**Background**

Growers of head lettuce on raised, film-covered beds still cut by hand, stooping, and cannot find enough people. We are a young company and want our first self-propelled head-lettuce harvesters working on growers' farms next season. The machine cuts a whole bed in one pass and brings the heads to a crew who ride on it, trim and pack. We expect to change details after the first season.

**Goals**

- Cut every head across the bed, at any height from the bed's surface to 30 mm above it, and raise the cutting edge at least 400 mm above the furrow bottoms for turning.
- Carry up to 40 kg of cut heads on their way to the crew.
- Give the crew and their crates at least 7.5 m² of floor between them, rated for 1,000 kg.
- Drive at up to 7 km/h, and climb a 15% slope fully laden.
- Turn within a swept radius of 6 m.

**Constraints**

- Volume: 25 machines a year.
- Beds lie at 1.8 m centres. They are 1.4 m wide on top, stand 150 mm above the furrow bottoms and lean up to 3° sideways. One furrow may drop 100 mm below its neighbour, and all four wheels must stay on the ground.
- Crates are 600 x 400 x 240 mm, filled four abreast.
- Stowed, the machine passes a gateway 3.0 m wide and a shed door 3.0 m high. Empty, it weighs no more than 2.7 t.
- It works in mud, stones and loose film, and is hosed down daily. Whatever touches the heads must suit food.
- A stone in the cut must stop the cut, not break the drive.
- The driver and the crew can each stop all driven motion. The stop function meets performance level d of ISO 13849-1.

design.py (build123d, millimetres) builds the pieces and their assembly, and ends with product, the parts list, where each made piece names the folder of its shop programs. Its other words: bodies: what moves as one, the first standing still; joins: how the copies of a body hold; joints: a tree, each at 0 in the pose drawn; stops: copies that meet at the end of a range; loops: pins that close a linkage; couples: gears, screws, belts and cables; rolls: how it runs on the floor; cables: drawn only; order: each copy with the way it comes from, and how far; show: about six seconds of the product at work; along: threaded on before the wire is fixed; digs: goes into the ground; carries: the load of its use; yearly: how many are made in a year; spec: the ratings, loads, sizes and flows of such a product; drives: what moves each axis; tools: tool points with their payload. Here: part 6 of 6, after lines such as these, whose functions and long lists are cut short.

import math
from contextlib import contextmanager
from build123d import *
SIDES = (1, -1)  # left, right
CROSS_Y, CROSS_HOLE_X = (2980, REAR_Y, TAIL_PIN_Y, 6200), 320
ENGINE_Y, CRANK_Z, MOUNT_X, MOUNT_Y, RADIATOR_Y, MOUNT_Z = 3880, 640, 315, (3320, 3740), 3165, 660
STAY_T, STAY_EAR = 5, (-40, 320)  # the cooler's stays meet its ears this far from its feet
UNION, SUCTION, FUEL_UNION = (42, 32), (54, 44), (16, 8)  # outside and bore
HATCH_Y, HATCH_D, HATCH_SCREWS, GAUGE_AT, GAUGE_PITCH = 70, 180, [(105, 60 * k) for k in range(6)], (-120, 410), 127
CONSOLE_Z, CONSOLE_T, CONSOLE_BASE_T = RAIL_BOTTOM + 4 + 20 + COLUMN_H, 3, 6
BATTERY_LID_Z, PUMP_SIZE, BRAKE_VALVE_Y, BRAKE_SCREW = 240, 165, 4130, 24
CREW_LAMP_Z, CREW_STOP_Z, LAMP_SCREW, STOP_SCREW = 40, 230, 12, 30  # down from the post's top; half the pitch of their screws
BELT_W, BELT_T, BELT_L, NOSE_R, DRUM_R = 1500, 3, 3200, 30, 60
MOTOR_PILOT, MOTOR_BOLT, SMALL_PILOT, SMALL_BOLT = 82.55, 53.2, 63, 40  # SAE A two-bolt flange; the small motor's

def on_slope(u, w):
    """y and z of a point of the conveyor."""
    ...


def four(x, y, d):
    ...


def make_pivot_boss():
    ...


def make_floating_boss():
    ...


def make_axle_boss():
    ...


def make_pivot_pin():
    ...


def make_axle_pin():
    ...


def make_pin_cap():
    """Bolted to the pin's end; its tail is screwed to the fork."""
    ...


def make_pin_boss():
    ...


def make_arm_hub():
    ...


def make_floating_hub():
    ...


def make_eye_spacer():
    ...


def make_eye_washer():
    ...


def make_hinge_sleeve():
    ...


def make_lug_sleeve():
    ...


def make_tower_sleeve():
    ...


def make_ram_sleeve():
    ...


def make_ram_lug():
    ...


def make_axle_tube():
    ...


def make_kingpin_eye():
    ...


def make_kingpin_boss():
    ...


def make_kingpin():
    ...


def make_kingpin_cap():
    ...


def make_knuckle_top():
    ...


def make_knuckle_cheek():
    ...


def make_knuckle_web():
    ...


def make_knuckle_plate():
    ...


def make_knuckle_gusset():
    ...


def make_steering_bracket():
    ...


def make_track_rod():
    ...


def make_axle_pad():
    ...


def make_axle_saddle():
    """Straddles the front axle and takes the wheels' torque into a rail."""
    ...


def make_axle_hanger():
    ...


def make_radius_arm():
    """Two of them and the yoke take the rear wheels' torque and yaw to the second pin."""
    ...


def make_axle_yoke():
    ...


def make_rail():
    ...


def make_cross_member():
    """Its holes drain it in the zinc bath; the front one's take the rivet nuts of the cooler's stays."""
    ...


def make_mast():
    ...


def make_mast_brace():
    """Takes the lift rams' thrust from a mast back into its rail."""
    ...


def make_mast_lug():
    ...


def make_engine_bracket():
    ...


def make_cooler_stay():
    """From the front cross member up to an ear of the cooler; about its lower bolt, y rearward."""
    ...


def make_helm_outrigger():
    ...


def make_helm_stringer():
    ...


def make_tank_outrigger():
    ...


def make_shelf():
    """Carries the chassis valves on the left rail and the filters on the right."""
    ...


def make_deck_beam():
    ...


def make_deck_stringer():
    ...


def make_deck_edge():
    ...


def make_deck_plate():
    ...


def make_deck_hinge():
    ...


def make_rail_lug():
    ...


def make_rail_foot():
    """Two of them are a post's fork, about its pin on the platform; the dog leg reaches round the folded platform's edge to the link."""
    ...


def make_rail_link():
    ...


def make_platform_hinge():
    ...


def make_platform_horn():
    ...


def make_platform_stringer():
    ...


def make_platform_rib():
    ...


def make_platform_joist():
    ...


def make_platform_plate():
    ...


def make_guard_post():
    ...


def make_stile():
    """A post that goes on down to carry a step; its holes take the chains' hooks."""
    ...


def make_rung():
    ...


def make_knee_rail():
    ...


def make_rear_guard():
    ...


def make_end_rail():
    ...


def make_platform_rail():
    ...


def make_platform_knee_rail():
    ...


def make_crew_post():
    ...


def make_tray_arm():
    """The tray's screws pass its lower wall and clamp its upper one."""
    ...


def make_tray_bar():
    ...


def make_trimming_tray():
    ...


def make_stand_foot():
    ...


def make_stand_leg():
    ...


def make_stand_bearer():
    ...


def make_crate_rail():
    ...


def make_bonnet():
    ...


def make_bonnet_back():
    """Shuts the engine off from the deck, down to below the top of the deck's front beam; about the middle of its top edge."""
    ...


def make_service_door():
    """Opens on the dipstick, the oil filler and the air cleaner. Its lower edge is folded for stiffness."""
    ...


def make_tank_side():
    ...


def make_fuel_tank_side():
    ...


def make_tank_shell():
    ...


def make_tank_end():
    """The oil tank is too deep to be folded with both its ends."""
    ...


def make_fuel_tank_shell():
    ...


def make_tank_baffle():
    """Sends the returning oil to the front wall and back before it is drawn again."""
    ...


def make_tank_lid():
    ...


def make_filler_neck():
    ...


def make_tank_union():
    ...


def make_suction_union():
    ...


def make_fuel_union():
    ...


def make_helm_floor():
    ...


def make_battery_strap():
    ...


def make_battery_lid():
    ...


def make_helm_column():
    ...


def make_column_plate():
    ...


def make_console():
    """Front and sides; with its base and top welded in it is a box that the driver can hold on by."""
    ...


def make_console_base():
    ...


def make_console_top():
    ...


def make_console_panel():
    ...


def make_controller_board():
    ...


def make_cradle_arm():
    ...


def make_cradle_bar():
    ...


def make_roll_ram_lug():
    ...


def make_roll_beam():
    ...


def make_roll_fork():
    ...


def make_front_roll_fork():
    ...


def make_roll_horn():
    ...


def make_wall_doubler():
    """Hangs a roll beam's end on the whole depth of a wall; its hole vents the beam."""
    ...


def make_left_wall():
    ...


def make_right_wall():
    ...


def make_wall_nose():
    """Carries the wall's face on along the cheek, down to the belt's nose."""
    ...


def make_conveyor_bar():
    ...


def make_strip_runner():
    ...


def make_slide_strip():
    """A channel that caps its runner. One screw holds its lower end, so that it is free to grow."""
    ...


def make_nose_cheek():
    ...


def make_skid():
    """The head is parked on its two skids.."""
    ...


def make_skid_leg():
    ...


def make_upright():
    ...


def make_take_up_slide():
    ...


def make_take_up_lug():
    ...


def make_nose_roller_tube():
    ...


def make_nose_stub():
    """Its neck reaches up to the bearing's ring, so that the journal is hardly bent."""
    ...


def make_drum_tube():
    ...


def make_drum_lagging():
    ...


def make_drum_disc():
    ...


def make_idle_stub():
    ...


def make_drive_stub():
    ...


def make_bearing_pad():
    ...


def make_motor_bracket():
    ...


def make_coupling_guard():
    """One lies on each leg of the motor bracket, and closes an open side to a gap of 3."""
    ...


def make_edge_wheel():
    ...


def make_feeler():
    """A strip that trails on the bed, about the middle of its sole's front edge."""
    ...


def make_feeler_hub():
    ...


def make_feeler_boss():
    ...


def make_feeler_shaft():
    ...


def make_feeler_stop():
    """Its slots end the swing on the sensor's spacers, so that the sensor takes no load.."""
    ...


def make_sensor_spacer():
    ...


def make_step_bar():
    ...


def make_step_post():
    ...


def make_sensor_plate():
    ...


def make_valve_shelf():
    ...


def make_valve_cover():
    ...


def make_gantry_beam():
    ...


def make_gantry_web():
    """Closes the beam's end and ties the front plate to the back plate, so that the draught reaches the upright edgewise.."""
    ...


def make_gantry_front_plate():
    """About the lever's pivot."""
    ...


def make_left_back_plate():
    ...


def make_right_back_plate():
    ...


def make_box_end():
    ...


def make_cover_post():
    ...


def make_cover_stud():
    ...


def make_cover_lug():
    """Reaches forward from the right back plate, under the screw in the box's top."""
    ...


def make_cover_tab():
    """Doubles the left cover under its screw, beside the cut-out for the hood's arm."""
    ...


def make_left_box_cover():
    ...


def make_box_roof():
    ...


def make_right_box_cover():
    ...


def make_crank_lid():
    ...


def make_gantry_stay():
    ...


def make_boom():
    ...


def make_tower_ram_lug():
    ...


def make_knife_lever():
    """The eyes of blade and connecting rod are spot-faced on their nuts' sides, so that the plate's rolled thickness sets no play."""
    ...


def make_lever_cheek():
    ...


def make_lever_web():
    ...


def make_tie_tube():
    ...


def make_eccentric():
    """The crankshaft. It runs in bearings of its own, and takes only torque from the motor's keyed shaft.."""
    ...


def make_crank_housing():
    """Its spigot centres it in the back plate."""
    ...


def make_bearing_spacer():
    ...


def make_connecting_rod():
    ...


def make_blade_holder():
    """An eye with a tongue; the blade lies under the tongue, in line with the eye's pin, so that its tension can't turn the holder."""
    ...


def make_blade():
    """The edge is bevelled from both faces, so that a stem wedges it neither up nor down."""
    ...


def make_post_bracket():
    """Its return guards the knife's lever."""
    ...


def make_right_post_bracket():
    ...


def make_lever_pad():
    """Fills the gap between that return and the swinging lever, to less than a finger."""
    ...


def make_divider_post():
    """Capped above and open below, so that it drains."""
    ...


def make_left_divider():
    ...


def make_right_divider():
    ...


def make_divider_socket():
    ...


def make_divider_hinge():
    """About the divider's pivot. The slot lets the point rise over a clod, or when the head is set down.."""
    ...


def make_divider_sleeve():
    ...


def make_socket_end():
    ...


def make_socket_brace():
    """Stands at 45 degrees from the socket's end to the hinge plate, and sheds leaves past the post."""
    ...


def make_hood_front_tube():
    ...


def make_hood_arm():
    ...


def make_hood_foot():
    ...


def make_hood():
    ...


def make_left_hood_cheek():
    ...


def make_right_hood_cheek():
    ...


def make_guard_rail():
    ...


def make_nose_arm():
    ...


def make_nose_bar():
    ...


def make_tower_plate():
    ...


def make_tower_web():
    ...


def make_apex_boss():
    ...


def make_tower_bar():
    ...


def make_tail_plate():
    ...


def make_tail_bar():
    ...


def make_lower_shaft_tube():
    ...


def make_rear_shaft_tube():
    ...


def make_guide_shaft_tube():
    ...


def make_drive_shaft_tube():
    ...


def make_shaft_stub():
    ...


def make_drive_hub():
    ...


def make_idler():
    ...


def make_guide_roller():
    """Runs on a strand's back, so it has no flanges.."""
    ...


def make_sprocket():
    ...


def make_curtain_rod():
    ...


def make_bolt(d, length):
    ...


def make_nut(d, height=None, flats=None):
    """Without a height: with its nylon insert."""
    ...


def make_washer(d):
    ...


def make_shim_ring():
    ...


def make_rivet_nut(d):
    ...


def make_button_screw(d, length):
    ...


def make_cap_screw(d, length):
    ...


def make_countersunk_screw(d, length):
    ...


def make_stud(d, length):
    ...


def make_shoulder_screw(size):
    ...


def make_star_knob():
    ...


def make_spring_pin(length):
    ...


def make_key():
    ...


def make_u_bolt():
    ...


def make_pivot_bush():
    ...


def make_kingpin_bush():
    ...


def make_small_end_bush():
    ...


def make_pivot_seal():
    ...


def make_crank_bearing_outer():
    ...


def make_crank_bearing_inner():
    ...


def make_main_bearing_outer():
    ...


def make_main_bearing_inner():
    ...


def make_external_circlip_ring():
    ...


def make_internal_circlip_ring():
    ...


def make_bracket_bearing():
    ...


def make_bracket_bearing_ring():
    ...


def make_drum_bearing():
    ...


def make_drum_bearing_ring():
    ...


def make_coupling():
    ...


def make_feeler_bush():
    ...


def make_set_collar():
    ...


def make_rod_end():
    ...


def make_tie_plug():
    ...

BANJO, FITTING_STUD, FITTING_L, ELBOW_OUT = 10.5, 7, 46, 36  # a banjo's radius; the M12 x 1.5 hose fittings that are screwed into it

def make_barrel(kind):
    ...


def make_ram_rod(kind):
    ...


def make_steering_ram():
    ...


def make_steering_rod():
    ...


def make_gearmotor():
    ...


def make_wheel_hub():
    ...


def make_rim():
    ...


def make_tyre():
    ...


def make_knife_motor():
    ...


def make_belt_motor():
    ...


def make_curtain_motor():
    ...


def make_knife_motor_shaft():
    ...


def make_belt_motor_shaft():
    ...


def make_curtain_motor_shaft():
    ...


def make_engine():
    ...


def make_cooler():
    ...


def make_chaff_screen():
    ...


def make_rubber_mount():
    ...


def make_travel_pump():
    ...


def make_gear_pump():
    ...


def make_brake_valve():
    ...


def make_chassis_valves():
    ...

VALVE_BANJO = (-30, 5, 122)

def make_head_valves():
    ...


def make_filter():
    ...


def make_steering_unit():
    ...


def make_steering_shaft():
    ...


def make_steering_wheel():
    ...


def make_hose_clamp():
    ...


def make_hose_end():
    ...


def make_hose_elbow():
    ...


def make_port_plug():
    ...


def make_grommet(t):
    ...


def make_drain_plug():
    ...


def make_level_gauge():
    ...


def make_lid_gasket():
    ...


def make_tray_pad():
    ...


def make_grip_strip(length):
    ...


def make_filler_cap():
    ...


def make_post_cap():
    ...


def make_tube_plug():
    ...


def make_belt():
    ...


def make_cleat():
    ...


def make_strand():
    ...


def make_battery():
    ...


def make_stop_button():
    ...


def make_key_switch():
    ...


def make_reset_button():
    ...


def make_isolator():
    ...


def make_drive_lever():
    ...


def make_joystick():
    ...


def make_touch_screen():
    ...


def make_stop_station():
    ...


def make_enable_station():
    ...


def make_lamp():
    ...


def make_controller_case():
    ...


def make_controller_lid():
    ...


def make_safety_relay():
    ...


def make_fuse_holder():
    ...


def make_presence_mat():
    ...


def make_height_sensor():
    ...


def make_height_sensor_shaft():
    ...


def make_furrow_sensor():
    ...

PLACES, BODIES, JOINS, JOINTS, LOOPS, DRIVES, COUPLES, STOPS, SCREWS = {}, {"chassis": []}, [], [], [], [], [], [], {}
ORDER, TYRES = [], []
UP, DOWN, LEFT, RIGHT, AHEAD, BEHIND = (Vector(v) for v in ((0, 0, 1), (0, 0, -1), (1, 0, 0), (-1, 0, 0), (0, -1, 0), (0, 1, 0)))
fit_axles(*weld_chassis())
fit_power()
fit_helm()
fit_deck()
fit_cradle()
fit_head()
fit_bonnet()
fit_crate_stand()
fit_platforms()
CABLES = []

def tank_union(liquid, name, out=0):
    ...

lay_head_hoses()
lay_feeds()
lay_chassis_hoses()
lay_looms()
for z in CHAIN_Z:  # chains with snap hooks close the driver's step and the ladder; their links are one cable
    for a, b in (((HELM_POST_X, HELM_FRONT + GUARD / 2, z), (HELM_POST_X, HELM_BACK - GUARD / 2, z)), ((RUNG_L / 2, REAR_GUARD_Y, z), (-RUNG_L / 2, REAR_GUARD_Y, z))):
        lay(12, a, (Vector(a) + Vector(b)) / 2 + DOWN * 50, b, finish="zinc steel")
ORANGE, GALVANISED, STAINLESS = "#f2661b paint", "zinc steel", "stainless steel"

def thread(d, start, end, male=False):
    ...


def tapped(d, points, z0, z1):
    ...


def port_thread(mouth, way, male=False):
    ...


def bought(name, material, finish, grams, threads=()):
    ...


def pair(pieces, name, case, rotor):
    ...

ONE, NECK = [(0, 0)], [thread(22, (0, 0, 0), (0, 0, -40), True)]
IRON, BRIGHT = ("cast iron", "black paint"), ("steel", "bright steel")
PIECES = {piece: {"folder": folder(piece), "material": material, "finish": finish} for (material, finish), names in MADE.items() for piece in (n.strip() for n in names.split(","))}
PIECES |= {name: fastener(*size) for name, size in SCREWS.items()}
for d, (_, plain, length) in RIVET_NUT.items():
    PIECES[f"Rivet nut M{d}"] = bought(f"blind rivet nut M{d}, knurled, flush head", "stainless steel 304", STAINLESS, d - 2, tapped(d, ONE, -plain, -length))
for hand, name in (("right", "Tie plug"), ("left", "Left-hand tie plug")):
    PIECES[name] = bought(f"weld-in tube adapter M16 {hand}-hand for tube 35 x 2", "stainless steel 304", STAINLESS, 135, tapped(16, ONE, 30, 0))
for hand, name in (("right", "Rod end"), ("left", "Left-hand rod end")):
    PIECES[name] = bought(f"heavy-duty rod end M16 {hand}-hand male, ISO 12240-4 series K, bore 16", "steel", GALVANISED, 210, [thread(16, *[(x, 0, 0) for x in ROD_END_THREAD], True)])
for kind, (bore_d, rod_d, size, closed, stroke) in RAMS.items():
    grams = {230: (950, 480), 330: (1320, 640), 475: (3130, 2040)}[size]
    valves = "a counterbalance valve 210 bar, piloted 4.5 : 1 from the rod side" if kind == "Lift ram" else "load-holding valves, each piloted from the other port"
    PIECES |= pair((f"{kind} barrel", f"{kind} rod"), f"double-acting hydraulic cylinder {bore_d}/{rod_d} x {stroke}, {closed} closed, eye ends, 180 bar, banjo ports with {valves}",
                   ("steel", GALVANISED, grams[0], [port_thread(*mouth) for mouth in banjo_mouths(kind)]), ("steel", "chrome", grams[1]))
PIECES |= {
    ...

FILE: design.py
    **pair(("Strand", "Curtain rod"), "belted rod chain 1356 wide: three toothed rubber strands 30 x 8 with stainless rods 5, lap joint",
           ("rubber NR", "black rubber", 1300), ("stainless steel 304", STAINLESS, 215)),
    "Engine": bought("four-cylinder turbo diesel engine 55 kW with SAE 4 housing, pump drive, 12 V starter with relay, alternator, energise-to-run fuel shut-off, air cleaner and exhaust", "cast iron", "dark grey paint", 295000,
                     [thread(12, (s * 73, 0, 0), (s * 73, -25, 0)) for s in SIDES]),
    **pair(("Cooler", "Chaff screen"), "combined radiator and oil cooler 550 x 495 with fan guard and clip-on chaff screen",
           ("aluminium", "black paint", 28000, [thread(10, (s * CROSS_HOLE_X, STAY_EAR[0], STAY_EAR[1]), (s * CROSS_HOLE_X, STAY_EAR[0] + 12, STAY_EAR[1])) for s in SIDES]), ("aluminium", "aluminium", 900)),
    "Rubber mount": bought("rubber buffer 60 x 40 with two M12 studs", "steel and rubber", "black rubber", 270, [thread(12, (0, 0, 0), (0, 0, -28), True), thread(12, (0, 0, 40), (0, 0, 68), True)]),
    "Travel pump": bought("tandem variable piston pump 2 x 28 cm3, 350 bar, SAE B, with charge pump and four 12 V proportional coils", *IRON, 56000, tapped(10, [(s * MOTOR_BOLT, 0) for s in SIDES], 380, 358)
                          + [thread(8, *[(s * BRAKE_SCREW, y - PUMP_SIZE / 2, BRAKE_VALVE_Y - ENGINE_Y) for y in (0, 16)]) for s in SIDES]),
    "Brake valve": bought("3/2 solenoid valve 12 V 2 A, flange-mounted, open to the tank when dead", "steel", GALVANISED, 1200),
    "Gear pump": bought("double gear pump 19 + 14 cm3, SAE A, 180 bar", "aluminium", "aluminium", 8500),
    "Chassis valves": bought("six-section proportional valve block with steering priority, relief valves and CAN driver, 12 V 4 A", *IRON, 19000),
    "Head valves": bought("five-section proportional valve block with relief valves and CAN driver, 12 V 4 A", "aluminium", "aluminium", 11000,
                          [*tapped(8, four(70, 60, 0), 0, 18), port_thread(Vector(VALVE_BANJO) + AHEAD * BANJO, AHEAD)]),
    "Filter": bought("spin-on hydraulic filter with head, 10 micron", "steel", "white paint", 1900),
    "Steering wheel": bought("steering wheel 360", "PP", "#f2661b plastic", 1100),
    **{name: bought(f"shoulder screw ISO 7379 16 x {size}, M12", "steel", GALVANISED, grams, [thread(12, (0, 0, 0), (0, 0, -18), True)])
       for name, size, grams in (("Shoulder screw", 20, 82), ("Shoulder screw 16x25", 25, 90), ("Shoulder screw 16x40", 40, 114), ("Shoulder screw 16x50", 50, 130))},
    "Star knob": bought("star knob DIN 6336 32 with stud M6 x 16", "PA6", "black plastic", 18, [thread(6, (0, 0, 0), (0, 0, -16), True)]),
    "Pivot bush": bought("flanged composite bush 30 x 34 x 26", "phosphor bronze", "bronze", 45),
    "Kingpin bush": bought("flanged composite bush 60 x 65 x 40", "phosphor bronze", "bronze", 170),
    "Small end bush": bought("dry-running composite bush 16 x 18 x 20, ISO 3547, PTFE-lined on a bronze back", "phosphor bronze", "bronze", 9),
    "Pivot seal": {"bought": "ORING 18x3.5", "finish": "black rubber"},
    "Shaft circlip": bought("shaft circlip DIN 471 40 x 1.75, groove 37.5 x 1.85", "spring steel", "blackened steel", 6),
    "Bore circlip": bought("bore circlip DIN 472 80 x 2.5, groove 83.5 x 2.65", "spring steel", "blackened steel", 24),
    "Spring pin": bought("spring pin ISO 8752 6 x 75", "spring steel", STAINLESS, 10),
    "Stop pin": bought("spring pin ISO 8752 6 x 50", "spring steel", STAINLESS, 7),
    "Shim ring": bought("shim ring DIN 988 16 x 22 x 1", "stainless steel 304", STAINLESS, 1.4),
    "Feeler bush": bought("flanged composite bush 20 x 23 x 16.5", "phosphor bronze", "bronze", 16),
    "Set collar": bought("set collar DIN 705 A 20", "stainless steel 304", STAINLESS, 50, [thread(6, (0, 16, 7), (0, 10, 7))]),
    "Coupling": bought("offset shaft coupling 74 x 81, keyed bores 25, 155 N m, for 2 mm of offset and 1 degree", "steel", GALVANISED, 1450),
    "Key": bought("parallel key DIN 6885 A 8 x 7 x 40", *BRIGHT, 17),
    "U-bolt": bought("square U-bolt M6 for 40 mm tube", "steel", GALVANISED, 35, [thread(6, (0, s * 23, 16), (0, s * 23, -5), True) for s in SIDES]),
    "Hose clamp": bought("twin pipe clamp DIN 3015-3 for 10 mm", "PP", "#6d7f9e plastic", 35),
    **{piece: bought(f"{name} M12 x 1.5", "steel", GALVANISED, grams, [port_thread((0, 0, 0), UP, True)])
       for piece, name, grams in (("Hose end", "straight swaged hose fitting DN6,", 60), ("Hose elbow", "90 degree swaged swivel hose fitting DN6,", 70), ("Port plug", "hexagon port plug", 18))},
    "Filler cap": bought("push-in filler breather cap 54", "rubber NBR", "black rubber", 70),
    "Post cap": bought("ribbed tube plug 35", "rubber EPDM", "black rubber", 18),
    "Tube plug": bought("ribbed tube plug 40 x 40", "rubber EPDM", "black rubber", 22),
    "Grommet": bought("open grommet 32 x 25 for 3 mm sheet", "rubber EPDM", "black rubber", 5),
    "Floor grommet": bought("open grommet 32 x 25 for 4 mm sheet", "rubber EPDM", "black rubber", 5),
    "Base grommet": bought("open grommet 32 x 25 for 6 mm sheet", "rubber EPDM", "black rubber", 6),
    "Drain plug": bought("weld-on socket G 1/2 with its plug", "stainless steel 304", STAINLESS, 95),
    "Level gauge": bought("oil level and temperature gauge, 127 between hollow M12 studs, with seals", "PA6", "clear", 190, [thread(12, (0, s * GAUGE_PITCH / 2, 0), (0, s * GAUGE_PITCH / 2, -14), True) for s in SIDES]),
    "Lid gasket": bought("flange gasket 236 x 180 x 2, six holes", "rubber NBR", "black rubber", 45),
    "Tray pad": bought("self-adhesive closed-cell food-grade foam sheet 20 with a smooth skin, 1594 x 520", "PE foam", "#4a68b0 plastic", 570),
    **{name: bought(f"self-adhesive grip strip 25 x {size} x 1, mineral grit on polyurethane", "TPU", "black plastic", grams)
       for name, size, grams in (("Grip strip", 1000, 30), ("Helm grip", 500, 15))},
    "Battery": bought("starter battery 12 V 100 Ah with terminal fuse box", "PP", "black plastic", 24000),
    "Isolator": bought("battery isolator 12 V 200 A", "PA6", "red plastic", 120, NECK),
    "Fuse holder": bought("MIDI fuse holder with a 30 A fuse", "PA6", "black plastic", 60),
    "Safety relay": bought("two-channel safety relay 12 V, PL d, with cross-fault detection, monitored reset and three force-guided outputs of 8 A", "PA6", "yellow plastic", 320),

    "Presence mat": bought("two-channel pressure-sensitive safety mat 460 x 440 with edge trim and its switching unit, 12 V", "rubber NBR", "black rubber", 3200),
    "Reset button": bought("lit push button 22 mm, 1 NO", "PA6", "blue plastic", 40, NECK),
    "Stop button": bought("latching emergency stop button 22 mm, 3 NC", "PA6", "red plastic", 70, NECK),
    "Key switch": bought("ignition key switch 22 mm, 12 V 20 A, off, run and sprung start, key free only when off", "zinc", "chrome", 80, NECK),
    "Drive lever": bought("friction-held Hall drive lever 5 V with two-pole neutral switch", "PA6", "black plastic", 260, NECK),
    "Joystick": bought("multifunction CAN joystick 12 V", "PA6", "black plastic", 380, NECK),
    "Touch screen": bought("7 inch CAN touch screen 12 V 8 W on its stalk", "PC-ABS", "black plastic", 800, NECK),
    "Stop station": bought("latching emergency stop station, 3 NC, IP66, with threaded inserts", "PC", "yellow plastic", 190, tapped(6, [(s * STOP_SCREW, 0) for s in SIDES], 0, 14)),
    "Enable station": bought("hold-to-run push button station, 1 NO, 12 V 4 A, IP66, with threaded inserts", "PC", "grey plastic", 170, tapped(6, [(s * STOP_SCREW, 0) for s in SIDES], 0, 14)),
    "Lamp": bought("LED work lamp 12 V 18 W", "aluminium", "black paint", 380, tapped(6, [(0, s * LAMP_SCREW) for s in SIDES], 0, 14)),
    "Furrow sensor": bought("ultrasonic furrow sensor 12 V, CAN", "aluminium", "grey paint", 650, tapped(6, [(0, 60), (0, 130)], 0, 14)),
}


def copies(piece, shape):
    return [place * shape for place in PLACES[piece]]


if __name__ == "__main__":
    assembly = Compound(children=[
        *copies("Rail", make_rail()),  # Rail
        *copies("Cross member", make_cross_member()),  # Cross member
        *copies("Axle hanger", make_axle_hanger()),  # Axle hanger
        *copies("Axle pad", make_axle_pad()),  # Axle pad
        *copies("Axle saddle", make_axle_saddle()),  # Axle saddle
        *copies("Axle tube", make_axle_tube()),  # Axle tube
        *copies("Kingpin eye", make_kingpin_eye()),  # Kingpin eye
        *copies("Kingpin boss", make_kingpin_boss()),  # Kingpin boss
        *copies("Steering bracket", make_steering_bracket()),  # Steering bracket
        *copies("Engine bracket", make_engine_bracket()),  # Engine bracket
        *copies("Mast", make_mast()),  # Mast
        *copies("Mast brace", make_mast_brace()),  # Mast brace
        *copies("Mast lug", make_mast_lug()),  # Mast lug
        *copies("Ram lug", make_ram_lug()),  # Ram lug
        *copies("Shelf", make_shelf()),  # Shelf
        *copies("Helm outrigger", make_helm_outrigger()),  # Helm outrigger
        *copies("Helm stringer", make_helm_stringer()),  # Helm stringer
        *copies("Tank outrigger", make_tank_outrigger()),  # Tank outrigger
        *copies("Deck beam", make_deck_beam()),  # Deck beam
        *copies("Deck stringer", make_deck_stringer()),  # Deck stringer
        *copies("Deck edge", make_deck_edge()),  # Deck edge
        *copies("Deck hinge", make_deck_hinge()),  # Deck hinge
        *copies("Crew post", make_crew_post()),  # Crew post
        *copies("Tray arm", make_tray_arm()),  # Tray arm
        *copies("Tray bar", make_tray_bar()),  # Tray bar
        *copies("Stile", make_stile()),  # Stile
        *copies("Knee rail", make_knee_rail()),  # Knee rail
        *copies("Rung", make_rung()),  # Rung
        *copies("End rail", make_end_rail()),  # End rail
        *copies("Guard post", make_guard_post()),  # Guard post
        *copies("Rear guard", make_rear_guard()),  # Rear guard
        *copies("Tube plug", make_tube_plug()),  # Tube plug
        *copies("Steering ram", make_steering_ram()),  # Steering ram
        *copies("Steering rod", make_steering_rod()),  # Steering rod
        *copies("Bolt M12x30", make_bolt(12, 30)),  # Bolt M12x30
        *copies("Kingpin bush", make_kingpin_bush()),  # Kingpin bush
        *copies("Knuckle top", make_knuckle_top()),  # Knuckle top
        *copies("Kingpin", make_kingpin()),  # Kingpin
        *copies("Knuckle web", make_knuckle_web()),  # Knuckle web
        *copies("Knuckle cheek", make_knuckle_cheek()),  # Knuckle cheek
        *copies("Knuckle plate", make_knuckle_plate()),  # Knuckle plate
        *copies("Knuckle gusset", make_knuckle_gusset()),  # Knuckle gusset
        *copies("Kingpin cap", make_kingpin_cap()),  # Kingpin cap
        *copies("Bolt M16x35", make_bolt(16, 35)),  # Bolt M16x35
        *copies("Gearmotor", make_gearmotor()),  # Gearmotor
        *copies("Wheel hub", make_wheel_hub()),  # Wheel hub
        *copies("Track rod", make_track_rod()),  # Track rod
        *copies("Rod end", make_rod_end()),  # Rod end
        *copies("Thin nut M16", make_nut(16, 8)),  # Thin nut M16
        *copies("Shoulder screw 16x50", make_shoulder_screw(50)),  # Shoulder screw 16x50
        *copies("Washer M12", make_washer(12)),  # Washer M12
        *copies("Lock nut M12", make_nut(12)),  # Lock nut M12
        *copies("Rim", make_rim()),  # Rim
        *copies("Tyre", make_tyre()),  # Tyre
        *copies("Bolt M14x25", make_bolt(14, 25)),  # Bolt M14x25
        *copies("Radius arm", make_radius_arm()),  # Radius arm
        *copies("Axle yoke", make_axle_yoke()),  # Axle yoke
        *copies("Axle boss", make_axle_boss()),  # Axle boss
        *copies("Pivot bush", make_pivot_bush()),  # Pivot bush
        *copies("Axle pin", make_axle_pin()),  # Axle pin
        *copies("Bolt M8x16", make_bolt(8, 16)),  # Bolt M8x16
        *copies("Pin cap", make_pin_cap()),  # Pin cap
        *copies("Bolt M12x25", make_bolt(12, 25)),  # Bolt M12x25
        *copies("Rivet nut M8", make_rivet_nut(8)),  # Rivet nut M8
        *copies("Rivet nut M10", make_rivet_nut(10)),  # Rivet nut M10
        *copies("Rubber mount", make_rubber_mount()),  # Rubber mount
        *copies("Engine", make_engine()),  # Engine
        *copies("Cooler", make_cooler()),  # Cooler
        *copies("Chaff screen", make_chaff_screen()),  # Chaff screen
        *copies("Cooler stay", make_cooler_stay()),  # Cooler stay
        *copies("Bolt M10x25", make_bolt(10, 25)),  # Bolt M10x25
        *copies("Bolt M10x16", make_bolt(10, 16)),  # Bolt M10x16
        *copies("Travel pump", make_travel_pump()),  # Travel pump
        *copies("Bolt M12x35", make_bolt(12, 35)),  # Bolt M12x35
        *copies("Gear pump", make_gear_pump()),  # Gear pump
        *copies("Bolt M10x30", make_bolt(10, 30)),  # Bolt M10x30
        *copies("Brake valve", make_brake_valve()),  # Brake valve
        *copies("Cap screw M8x55", make_cap_screw(8, 55)),  # Cap screw M8x55
        *copies("Chassis valves", make_chassis_valves()),  # Chassis valves
        *copies("Filter", make_filter()),  # Filter
        *copies("Tank side", make_tank_side()),  # Tank side
        *copies("Drain plug", make_drain_plug()),  # Drain plug
        *copies("Tank baffle", make_tank_baffle()),  # Tank baffle
        *copies("Tank shell", make_tank_shell()),  # Tank shell
        *copies("Tank end", make_tank_end()),  # Tank end
        *copies("Filler neck", make_filler_neck()),  # Filler neck
        *copies("Suction union", make_suction_union()),  # Suction union
        *copies("Tank union", make_tank_union()),  # Tank union
        *copies("Fuel union", make_fuel_union()),  # Fuel union
        *copies("Filler cap", make_filler_cap()),  # Filler cap
        *copies("Level gauge", make_level_gauge()),  # Level gauge
        *copies("Thin nut M12", make_nut(12, 6)),  # Thin nut M12
        *copies("Rivet nut M6", make_rivet_nut(6)),  # Rivet nut M6
        *copies("Lid gasket", make_lid_gasket()),  # Lid gasket
        *copies("Tank lid", make_tank_lid()),  # Tank lid
        *copies("Button screw M6x16", make_button_screw(6, 16)),  # Button screw M6x16
        *copies("Bolt M8x20", make_bolt(8, 20)),  # Bolt M8x20
        *copies("Fuel tank side", make_fuel_tank_side()),  # Fuel tank side
        *copies("Fuel tank shell", make_fuel_tank_shell()),  # Fuel tank shell
        *copies("Helm floor", make_helm_floor()),  # Helm floor
        *copies("Button screw M8x20", make_button_screw(8, 20)),  # Button screw M8x20
        *copies("Helm grip", make_grip_strip(500)),  # Helm grip
        *copies("Floor grommet", make_grommet(4)),  # Floor grommet
        *copies("Presence mat", make_presence_mat()),  # Presence mat
        *copies("Lock nut M6", make_nut(6)),  # Lock nut M6
        *copies("Battery", make_battery()),  # Battery
        *copies("Battery strap", make_battery_strap()),  # Battery strap
        *copies("Threaded rod M8x275", make_stud(8, 275)),  # Threaded rod M8x275
        *copies("Lock nut M8", make_nut(8)),  # Lock nut M8
        *copies("Thin nut M8", make_nut(8, 4)),  # Thin nut M8
        *copies("Battery lid", make_battery_lid()),  # Battery lid
        *copies("Helm column", make_helm_column()),  # Helm column
        *copies("Column plate", make_column_plate()),  # Column plate
        *copies("Bolt M10x35", make_bolt(10, 35)),  # Bolt M10x35
        *copies("Console", make_console()),  # Console
        *copies("Console base", make_console_base()),  # Console base
        *copies("Console top", make_console_top()),  # Console top
        *copies("Base grommet", make_grommet(CONSOLE_BASE_T)),  # Base grommet
        *copies("Lock nut M10", make_nut(10)),  # Lock nut M10
        *copies("Grommet", make_grommet(3)),  # Grommet
        *copies("Stop button", make_stop_button()),  # Stop button
        *copies("Key switch", make_key_switch()),  # Key switch
        *copies("Reset button", make_reset_button()),  # Reset button
        *copies("Drive lever", make_drive_lever()),  # Drive lever
        *copies("Joystick", make_joystick()),  # Joystick
        *copies("Touch screen", make_touch_screen()),  # Touch screen
        *copies("Panel nut M22", make_nut(22, 6, 27)),  # Panel nut M22
        *copies("Lamp", make_lamp()),  # Lamp
        *copies("Cap screw M6x12", make_cap_screw(6, 12)),  # Cap screw M6x12
        *copies("Safety relay", make_safety_relay()),  # Safety relay
        *copies("Controller case", make_controller_case()),  # Controller case
        *copies("Controller board", make_controller_board()),  # Controller board
        *copies("Cap screw M3x8", make_cap_screw(3, 8)),  # Cap screw M3x8
        *copies("Controller lid", make_controller_lid()),  # Controller lid
        *copies("Cap screw M4x12", make_cap_screw(4, 12)),  # Cap screw M4x12
        *copies("Console panel", make_console_panel()),  # Console panel
        *copies("Steering unit", make_steering_unit()),  # Steering unit
        *copies("Steering shaft", make_steering_shaft()),  # Steering shaft
        *copies("Isolator", make_isolator()),  # Isolator
        *copies("Fuse holder", make_fuse_holder()),  # Fuse holder
        *copies("Steering wheel", make_steering_wheel()),  # Steering wheel
        *copies("Deck plate", make_deck_plate()),  # Deck plate
        *copies("Grip strip", make_grip_strip(1000)),  # Grip strip
        *copies("Trimming tray", make_trimming_tray()),  # Trimming tray
        *copies("Tray pad", make_tray_pad()),  # Tray pad
        *copies("Cap screw M6x16", make_cap_screw(6, 16)),  # Cap screw M6x16
        *copies("Stop station", make_stop_station()),  # Stop station
        *copies("Enable station", make_enable_station()),  # Enable station
        *copies("Lift ram barrel", make_barrel("Lift ram")),  # Lift ram barrel
        *copies("Lift ram rod", make_ram_rod("Lift ram")),  # Lift ram rod
        *copies("Ram sleeve", make_ram_sleeve()),  # Ram sleeve
        *copies("Bolt M12x70", make_bolt(12, 70)),  # Bolt M12x70
        *copies("Cradle arm", make_cradle_arm()),  # Cradle arm
        *copies("Cradle bar", make_cradle_bar()),  # Cradle bar
        *copies("Roll ram lug", make_roll_ram_lug()),  # Roll ram lug
        *copies("Pin boss", make_pin_boss()),  # Pin boss
        *copies("Pivot boss", make_pivot_boss()),  # Pivot boss
        *copies("Floating boss", make_floating_boss()),  # Floating boss
        *copies("Pivot pin", make_pivot_pin()),  # Pivot pin
        *copies("Left wall", make_left_wall()),  # Left wall
        *copies("Conveyor bar", make_conveyor_bar()),  # Conveyor bar
        *copies("Right wall", make_right_wall()),  # Right wall
        *copies("Strip runner", make_strip_runner()),  # Strip runner
        *copies("Roll beam", make_roll_beam()),  # Roll beam
        *copies("Roll horn", make_roll_horn()),  # Roll horn
        *copies("Front roll fork", make_front_roll_fork()),  # Front roll fork
        *copies("Wall doubler", make_wall_doubler()),  # Wall doubler
        *copies("Roll fork", make_roll_fork()),  # Roll fork
        *copies("Bearing pad", make_bearing_pad()),  # Bearing pad
        *copies("Nose cheek", make_nose_cheek()),  # Nose cheek
        *copies("Wall nose", make_wall_nose()),  # Wall nose
        *copies("Upright", make_upright()),  # Upright
        *copies("Take-up lug", make_take_up_lug()),  # Take-up lug
        *copies("Feeler boss", make_feeler_boss()),  # Feeler boss
        *copies("Skid leg", make_skid_leg()),  # Skid leg
        *copies("Skid", make_skid()),  # Skid
        *copies("Step bar", make_step_bar()),  # Step bar
        *copies("Step post", make_step_post()),  # Step post
        *copies("Valve shelf", make_valve_shelf()),  # Valve shelf
        *copies("Slide strip", make_slide_strip()),  # Slide strip
        *copies("Countersunk screw M6x16", make_countersunk_screw(6, 16)),  # Countersunk screw M6x16
        *copies("Edge wheel", make_edge_wheel()),  # Edge wheel
        *copies("Shoulder screw", make_shoulder_screw(20)),  # Shoulder screw
        *copies("Drum tube", make_drum_tube()),  # Drum tube
        *copies("Idle stub", make_idle_stub()),  # Idle stub
        *copies("Drum disc", make_drum_disc()),  # Drum disc
        *copies("Drive stub", make_drive_stub()),  # Drive stub
        *copies("Drum lagging", make_drum_lagging()),  # Drum lagging
        *copies("Drum bearing", make_drum_bearing()),  # Drum bearing
        *copies("Drum bearing ring", make_drum_bearing_ring()),  # Drum bearing ring
        *copies("Set screw M6x6", make_stud(6, 6)),  # Set screw M6x6
        *copies("Bolt M14x30", make_bolt(14, 30)),  # Bolt M14x30
        *copies("Key", make_key()),  # Key
        *copies("Coupling", make_coupling()),  # Coupling
        *copies("Motor bracket", make_motor_bracket()),  # Motor bracket
        *copies("Coupling guard", make_coupling_guard()),  # Coupling guard
        *copies("Belt motor", make_belt_motor()),  # Belt motor
        *copies("Belt motor shaft", make_belt_motor_shaft()),  # Belt motor shaft
        *copies("Nose roller tube", make_nose_roller_tube()),  # Nose roller tube
        *copies("Nose stub", make_nose_stub()),  # Nose stub
        *copies("Take-up slide", make_take_up_slide()),  # Take-up slide
        *copies("Bracket bearing", make_bracket_bearing()),  # Bracket bearing
        *copies("Bracket bearing ring", make_bracket_bearing_ring()),  # Bracket bearing ring
        *copies("Bolt M8x45", make_bolt(8, 45)),  # Bolt M8x45
        *copies("Nut M12", make_nut(12, 10.8)),  # Nut M12
        *copies("Threaded rod M12x290", make_stud(12, 290)),  # Threaded rod M12x290
        *copies("Feeler bush", make_feeler_bush()),  # Feeler bush
        *copies("Feeler shaft", make_feeler_shaft()),  # Feeler shaft
        *copies("Feeler stop", make_feeler_stop()),  # Feeler stop
        *copies("Set collar", make_set_collar()),  # Set collar
        *copies("Feeler hub", make_feeler_hub()),  # Feeler hub
        *copies("Feeler", make_feeler()),  # Feeler
        *copies("Sensor spacer", make_sensor_spacer()),  # Sensor spacer
        *copies("Height sensor", make_height_sensor()),  # Height sensor
        *copies("Height sensor shaft", make_height_sensor_shaft()),  # Height sensor shaft
        *copies("Cap screw M6x30", make_cap_screw(6, 30)),  # Cap screw M6x30
        *copies("Belt", make_belt()),  # Belt
        *copies("Cleat", make_cleat()),  # Cleat
        *copies("Head valves", make_head_valves()),  # Head valves
        *copies("Valve cover", make_valve_cover()),  # Valve cover
        *copies("Button screw M6x10", make_button_screw(6, 10)),  # Button screw M6x10
        *copies("Sensor plate", make_sensor_plate()),  # Sensor plate
        *copies("Furrow sensor", make_furrow_sensor()),  # Furrow sensor
        *copies("Bolt M6x16", make_bolt(6, 16)),  # Bolt M6x16
        *copies("U-bolt", make_u_bolt()),  # U-bolt
        *copies("Guide shaft tube", make_guide_shaft_tube()),  # Guide shaft tube
        *copies("Shaft stub", make_shaft_stub()),  # Shaft stub
        *copies("Guide roller", make_guide_roller()),  # Guide roller
        *copies("Set screw M6x12", make_stud(6, 12)),  # Set screw M6x12
        *copies("Bolt M8x35", make_bolt(8, 35)),  # Bolt M8x35
        *copies("Gantry beam", make_gantry_beam()),  # Gantry beam
        *copies("Gantry web", make_gantry_web()),  # Gantry web
        *copies("Left back plate", make_left_back_plate()),  # Left back plate
        *copies("Gantry front plate", make_gantry_front_plate()),  # Gantry front plate
        *copies("Box end", make_box_end()),  # Box end
        *copies("Boom", make_boom()),  # Boom
        *copies("Tower ram lug", make_tower_ram_lug()),  # Tower ram lug
        *copies("Right back plate", make_right_back_plate()),  # Right back plate
        *copies("Cover post", make_cover_post()),  # Cover post
        *copies("Cover stud", make_cover_stud()),  # Cover stud
        *copies("Cover lug", make_cover_lug()),  # Cover lug
        *copies("Hose clamp", make_hose_clamp()),  # Hose clamp
        *copies("Hose end", make_hose_end()),  # Hose end
        *copies("Hose elbow", make_hose_elbow()),  # Hose elbow
        *copies("Port plug", make_port_plug()),  # Port plug
        *copies("Eye washer", make_eye_washer()),  # Eye washer
        *copies("Shoulder screw 16x25", make_shoulder_screw(25)),  # Shoulder screw 16x25
        *copies("Bolt M6x40", make_bolt(6, 40)),  # Bolt M6x40
        *copies("Cap screw M12x30", make_cap_screw(12, 30)),  # Cap screw M12x30
        *copies("Gantry stay", make_gantry_stay()),  # Gantry stay
        *copies("Cap screw M10x16", make_cap_screw(10, 16)),  # Cap screw M10x16
        *copies("Tie tube", make_tie_tube()),  # Tie tube
        *copies("Tie plug", make_tie_plug()),  # Tie plug
        *copies("Left-hand tie plug", make_tie_plug()),  # Left-hand tie plug
        *copies("Left-hand rod end", make_rod_end()),  # Left-hand rod end
        *copies("Left-hand nut M16", make_nut(16, 8)),  # Left-hand nut M16
        *copies("Knife lever", make_knife_lever()),  # Knife lever
        *copies("Lever web", make_lever_web()),  # Lever web
        *copies("Lever cheek", make_lever_cheek()),  # Lever cheek
        *copies("Knife motor", make_knife_motor()),  # Knife motor
        *copies("Knife motor shaft", make_knife_motor_shaft()),  # Knife motor shaft
        *copies("Connecting rod", make_connecting_rod()),  # Connecting rod
        *copies("Small end bush", make_small_end_bush()),  # Small end bush
        *copies("Crank bearing outer", make_crank_bearing_outer()),  # Crank bearing outer
        *copies("Crank bearing inner", make_crank_bearing_inner()),  # Crank bearing inner
        *copies("Eccentric", make_eccentric()),  # Eccentric
        *copies("Crank housing", make_crank_housing()),  # Crank housing
        *copies("Main bearing outer", make_main_bearing_outer()),  # Main bearing outer
        *copies("Main bearing inner", make_main_bearing_inner()),  # Main bearing inner
        *copies("Bearing spacer", make_bearing_spacer()),  # Bearing spacer
        *copies("Bore circlip", make_internal_circlip_ring()),  # Bore circlip
        *copies("Shaft circlip", make_external_circlip_ring()),  # Shaft circlip
        *copies("Pivot seal", make_pivot_seal()),  # Pivot seal
        *copies("Cap screw M10x45", make_cap_screw(10, 45)),  # Cap screw M10x45
        *copies("Blade", make_blade()),  # Blade
        *copies("Blade holder", make_blade_holder()),  # Blade holder
        *copies("Shoulder screw 16x40", make_shoulder_screw(40)),  # Shoulder screw 16x40
        *copies("Shim ring", make_shim_ring()),  # Shim ring
        *copies("Divider hinge", make_divider_hinge()),  # Divider hinge
        *copies("Divider socket", make_divider_socket()),  # Divider socket
        *copies("Socket end", make_socket_end()),  # Socket end
        *copies("Divider post", make_divider_post()),  # Divider post
        *copies("Post bracket", make_post_bracket()),  # Post bracket
        *copies("Lever pad", make_lever_pad()),  # Lever pad
        *copies("Button screw M6x25", make_button_screw(6, 25)),  # Button screw M6x25
        *copies("Socket brace", make_socket_brace()),  # Socket brace
        *copies("Post cap", make_post_cap()),  # Post cap
        *copies("Stop pin", make_spring_pin(50)),  # Stop pin
        *copies("Thin nut M10", make_nut(10, 5)),  # Thin nut M10
        *copies("Left divider", make_left_divider()),  # Left divider
        *copies("Divider sleeve", make_divider_sleeve()),  # Divider sleeve
        *copies("Washer M10", make_washer(10)),  # Washer M10
        *copies("Button screw M10x30", make_button_screw(10, 30)),  # Button screw M10x30
        *copies("Bolt M10x20", make_bolt(10, 20)),  # Bolt M10x20
        *copies("Right post bracket", make_right_post_bracket()),  # Right post bracket
        *copies("Right divider", make_right_divider()),  # Right divider
        *copies("Hood front tube", make_hood_front_tube()),  # Hood front tube
        *copies("Hood arm", make_hood_arm()),  # Hood arm
        *copies("Hood foot", make_hood_foot()),  # Hood foot
        *copies("Left hood cheek", make_left_hood_cheek()),  # Left hood cheek
        *copies("Right hood cheek", make_right_hood_cheek()),  # Right hood cheek
        *copies("Guard rail", make_guard_rail()),  # Guard rail
        *copies("Hood", make_hood()),  # Hood
        *copies("Drive shaft tube", make_drive_shaft_tube()),  # Drive shaft tube
        *copies("Drive hub", make_drive_hub()),  # Drive hub
        *copies("Sprocket", make_sprocket()),  # Sprocket
        *copies("Spring pin", make_spring_pin(75)),  # Spring pin
        *copies("Bolt M8x30", make_bolt(8, 30)),  # Bolt M8x30
        *copies("Curtain motor", make_curtain_motor()),  # Curtain motor
        *copies("Curtain motor shaft", make_curtain_motor_shaft()),  # Curtain motor shaft
        *copies("Nose bar", make_nose_bar()),  # Nose bar
        *copies("Nose arm", make_nose_arm()),  # Nose arm
        *copies("Arm hub", make_arm_hub()),  # Arm hub
        *copies("Floating hub", make_floating_hub()),  # Floating hub
        *copies("Nose ram barrel", make_barrel("Nose ram")),  # Nose ram barrel
        *copies("Nose ram rod", make_ram_rod("Nose ram")),  # Nose ram rod
        *copies("Lower shaft tube", make_lower_shaft_tube()),  # Lower shaft tube
        *copies("Idler", make_idler()),  # Idler
        *copies("Tower bar", make_tower_bar()),  # Tower bar
        *copies("Tower plate", make_tower_plate()),  # Tower plate
        *copies("Tower web", make_tower_web()),  # Tower web
        *copies("Apex boss", make_apex_boss()),  # Apex boss
        *copies("Tower sleeve", make_tower_sleeve()),  # Tower sleeve
        *copies("Bolt M10x70", make_bolt(10, 70)),  # Bolt M10x70
        *copies("Tower ram barrel", make_barrel("Tower ram")),  # Tower ram barrel
        *copies("Tower ram rod", make_ram_rod("Tower ram")),  # Tower ram rod
        *copies("Lug sleeve", make_lug_sleeve()),  # Lug sleeve
        *copies("Bolt M10x55", make_bolt(10, 55)),  # Bolt M10x55
        *copies("Eye spacer", make_eye_spacer()),  # Eye spacer
        *copies("Tail bar", make_tail_bar()),  # Tail bar
        *copies("Tail plate", make_tail_plate()),  # Tail plate
        *copies("Tail ram barrel", make_barrel("Tail ram")),  # Tail ram barrel
        *copies("Tail ram rod", make_ram_rod("Tail ram")),  # Tail ram rod
        *copies("Rear shaft tube", make_rear_shaft_tube()),  # Rear shaft tube
        *copies("Strand", make_strand()),  # Strand
        *copies("Curtain rod", make_curtain_rod()),  # Curtain rod
        *copies("Left box cover", make_left_box_cover()),  # Left box cover
        *copies("Crank lid", make_crank_lid()),  # Crank lid
        *copies("Cover tab", make_cover_tab()),  # Cover tab
        *copies("Washer M6", make_washer(6)),  # Washer M6
        *copies("Button screw M6x12", make_button_screw(6, 12)),  # Button screw M6x12
        *copies("Box roof", make_box_roof()),  # Box roof
        *copies("Right box cover", make_right_box_cover()),  # Right box cover
        *copies("Tilt ram barrel", make_barrel("Tilt ram")),  # Tilt ram barrel
        *copies("Tilt ram rod", make_ram_rod("Tilt ram")),  # Tilt ram rod
        *copies("Bonnet", make_bonnet()),  # Bonnet
        *copies("Bonnet back", make_bonnet_back()),  # Bonnet back
        *copies("Service door", make_service_door()),  # Service door
        *copies("Star knob", make_star_knob()),  # Star knob
        *copies("Crate rail", make_crate_rail()),  # Crate rail
        *copies("Stand bearer", make_stand_bearer()),  # Stand bearer
        *copies("Stand leg", make_stand_leg()),  # Stand leg
        *copies("Stand foot", make_stand_foot()),  # Stand foot
        *copies("Bolt M6x20", make_bolt(6, 20)),  # Bolt M6x20
        *copies("Platform stringer", make_platform_stringer()),  # Platform stringer
        *copies("Platform rib", make_platform_rib()),  # Platform rib
        *copies("Platform hinge", make_platform_hinge()),  # Platform hinge
        *copies("Platform horn", make_platform_horn()),  # Platform horn
        *copies("Platform joist", make_platform_joist()),  # Platform joist
        *copies("Rail lug", make_rail_lug()),  # Rail lug
        *copies("Rail foot", make_rail_foot()),  # Rail foot
        *copies("Rail link", make_rail_link()),  # Rail link
        *copies("Platform rail", make_platform_rail()),  # Platform rail
        *copies("Platform knee rail", make_platform_knee_rail()),  # Platform knee rail
        *copies("Platform plate", make_platform_plate()),  # Platform plate
        *copies("Hinge sleeve", make_hinge_sleeve()),  # Hinge sleeve
        *copies("Bolt M10x50", make_bolt(10, 50)),  # Bolt M10x50
        *copies("Platform ram barrel", make_barrel("Platform ram")),  # Platform ram barrel
        *copies("Platform ram rod", make_ram_rod("Platform ram")),  # Platform ram rod
    ])

product = {
    "name": "Self-propelled head-lettuce harvester",
    "yearly": 25,
    "pieces": PIECES,
    "bodies": BODIES,
    "joins": JOINS,
    "joints": JOINTS,
    "stops": STOPS,
    "loops": LOOPS,
    "couples": COUPLES,
    "drives": DRIVES,
    "tools": [{"on": "Belt-1", "at": [0, *on_slope(BELT_L / 2, NOSE_R)], "payload_kg": 40}],
    "rolls": {"along": [0, -1, 0], "wheels": TYRES},
    "digs": ["Left divider-1", "Right divider-1"],  # their points run in the furrows, below the bed
    "carries": [{"on": ["Deck plate-1", "Deck plate-2"], "newtons": 10000}],
    # Supply: 12 V from the 100 Ah battery and the 90 A alternator; 35 mm2 through the isolator to the starter and back from the engine block, which is strapped
    #   to the chassis. From the isolator, 6 mm2 through the 30 A main fuse to the controller board, and 6 mm2 back to the battery: 19 A at most.
    #   The board's fuses: 7.5 A travel (5 A), 5 A chassis valves (4 A), 5 A head valves (4 A), 7.5 A lamps (4.5 A), 3 A for the key switch. Behind the key lie the
    #   controller itself, touch screen, joystick, safety relay, mat, furrow sensor and the engine's run input (1.7 A), so nothing draws current with the key out.
    #   The board's 5 V, limited to 0.5 A, feeds drive lever, height sensors, wheel pickup and steering sensors. They return on a sensor ground, with its own pin
    #   and wire in each loom, which meets the power ground only at the controller's analogue ground; each valve block has a ground wire to itself.
    # Engine: it has fuel only while its run input is live. That line passes the key and a third contact of each of the three stop buttons, and goes on in the chassis loom;
    #   no software lies in it, and the controller only reads it. The key off, a stop button, a broken wire or the blown fuse stops the engine and both pumps.
    #   The key's start contact works the starter relay through the second pole of the lever's neutral switch, on a lead of its own. CAN only sets the engine's speed.
    # Stop: the three stop buttons and the driver's mat lie in both channels of the safety relay, on yellow cables of their own. Its three outputs feed the pump's
    #   coils with the brake valve, the chassis valves and the head valves. When it drops, the pump centres, the spring brakes close and every ram and motor stands,
    #   but for the front steering, which also works by hand without the engine. Only the reset button brings it back, and nothing drives until the lever's neutral switch has closed.
    #   A MOSFET of the controller lies in the relay's supply. The controller reads all three outputs, and drops the relay if the wheels turn
    #   against the lever, if lever and neutral switch disagree, or if a sensor's wire breaks and its input is pulled under 0.25 V.
    #   A platform moves only while the driver works the joystick and one of the crew holds that side's button by the ladder, which lies in its valve's coil lead.
    # Drives: six MOSFETs work the tandem pump's four coils (1.5 A each, two at a time), the brake valve (2 A) and the three lamps, through the chassis loom.
    #   The chassis valves (CAN driver, 4 A; chassis loom) feed the rear steering, lift, tilt and platform rams and the belt motor; the steering unit the front ram.
    #   The head valves (CAN driver, 4 A; head loom) feed the knife motor, the curtain motor and the nose, tower and tail rams, and pass on the head's sensors.
    # Oil, at 2,200 rpm: tank (92 l), 38 mm suction hose, gear pump (42 + 31 l/min), chassis valves and head valves, 25 mm return hose, cooler, filter, tank. The travel
    #   pump draws its charge through the other filter; its two sections give each axle 46 l/min at 7 km/h, and its charge oil lifts the brakes through the brake valve.
    #   Belt (30 l/min) and curtain (10 l/min) are metered to one speed, up to 1 m/s; the knife takes 18 l/min at 12 Hz.
    #   Reliefs, in bar: wheels 350; lift, tilt and platforms 180; steering and curtain 100; belt 48, for its coupling's sake; nose, tower and tail 30; knife 40, so that a stone stalls it.
    #   The lift rams are double-acting. The head makes about 80 bar in them, and 27 bar on their rod sides opens the counterbalance valves to lower it.
    #   The rod sides are relieved at 35 bar, less than it takes to open the valves without that load, so the head is set down on its skids but not driven into the bed.
    "cables": CABLES,
    "order": ORDER,
    "show": [
        {"move": {"left platform": 90, "right platform": 90, "front steering": 60, "rear steering": 60, "lift": 5, "head": 3, "nose arm": 3, "tower": 1, "tail": 1.2}, "seconds": 1.5},
        {"move": {"front steering": 0, "rear steering": 0, "lift": -1.2, "head": 0, "nose arm": 0, "tower": 0, "tail": 0}, "seconds": 1.5},
        {"move": {"roll": 1200, "lift": -1.2, "head": 0, "knife": 11520, "belt": 1150, "curtain": 1380}, "seconds": 3, "steady": True},
        {"move": {"lift": 4, "head": 0}, "seconds": 1},
    ],
    "spec": {
        "grams": 2200000,
        "volts": 12,
        "flows": [{"of": of, "bar": 0.03, "bore": size[1] - 2, "in": list(tank_union(liquid, "return", 14)), "out": list(tank_union(liquid, "suction", 14))}
                  for liquid, of, size in (("oil", "oil", UNION), ("fuel", "diesel", FUEL_UNION))],  # through each tank
    },
}
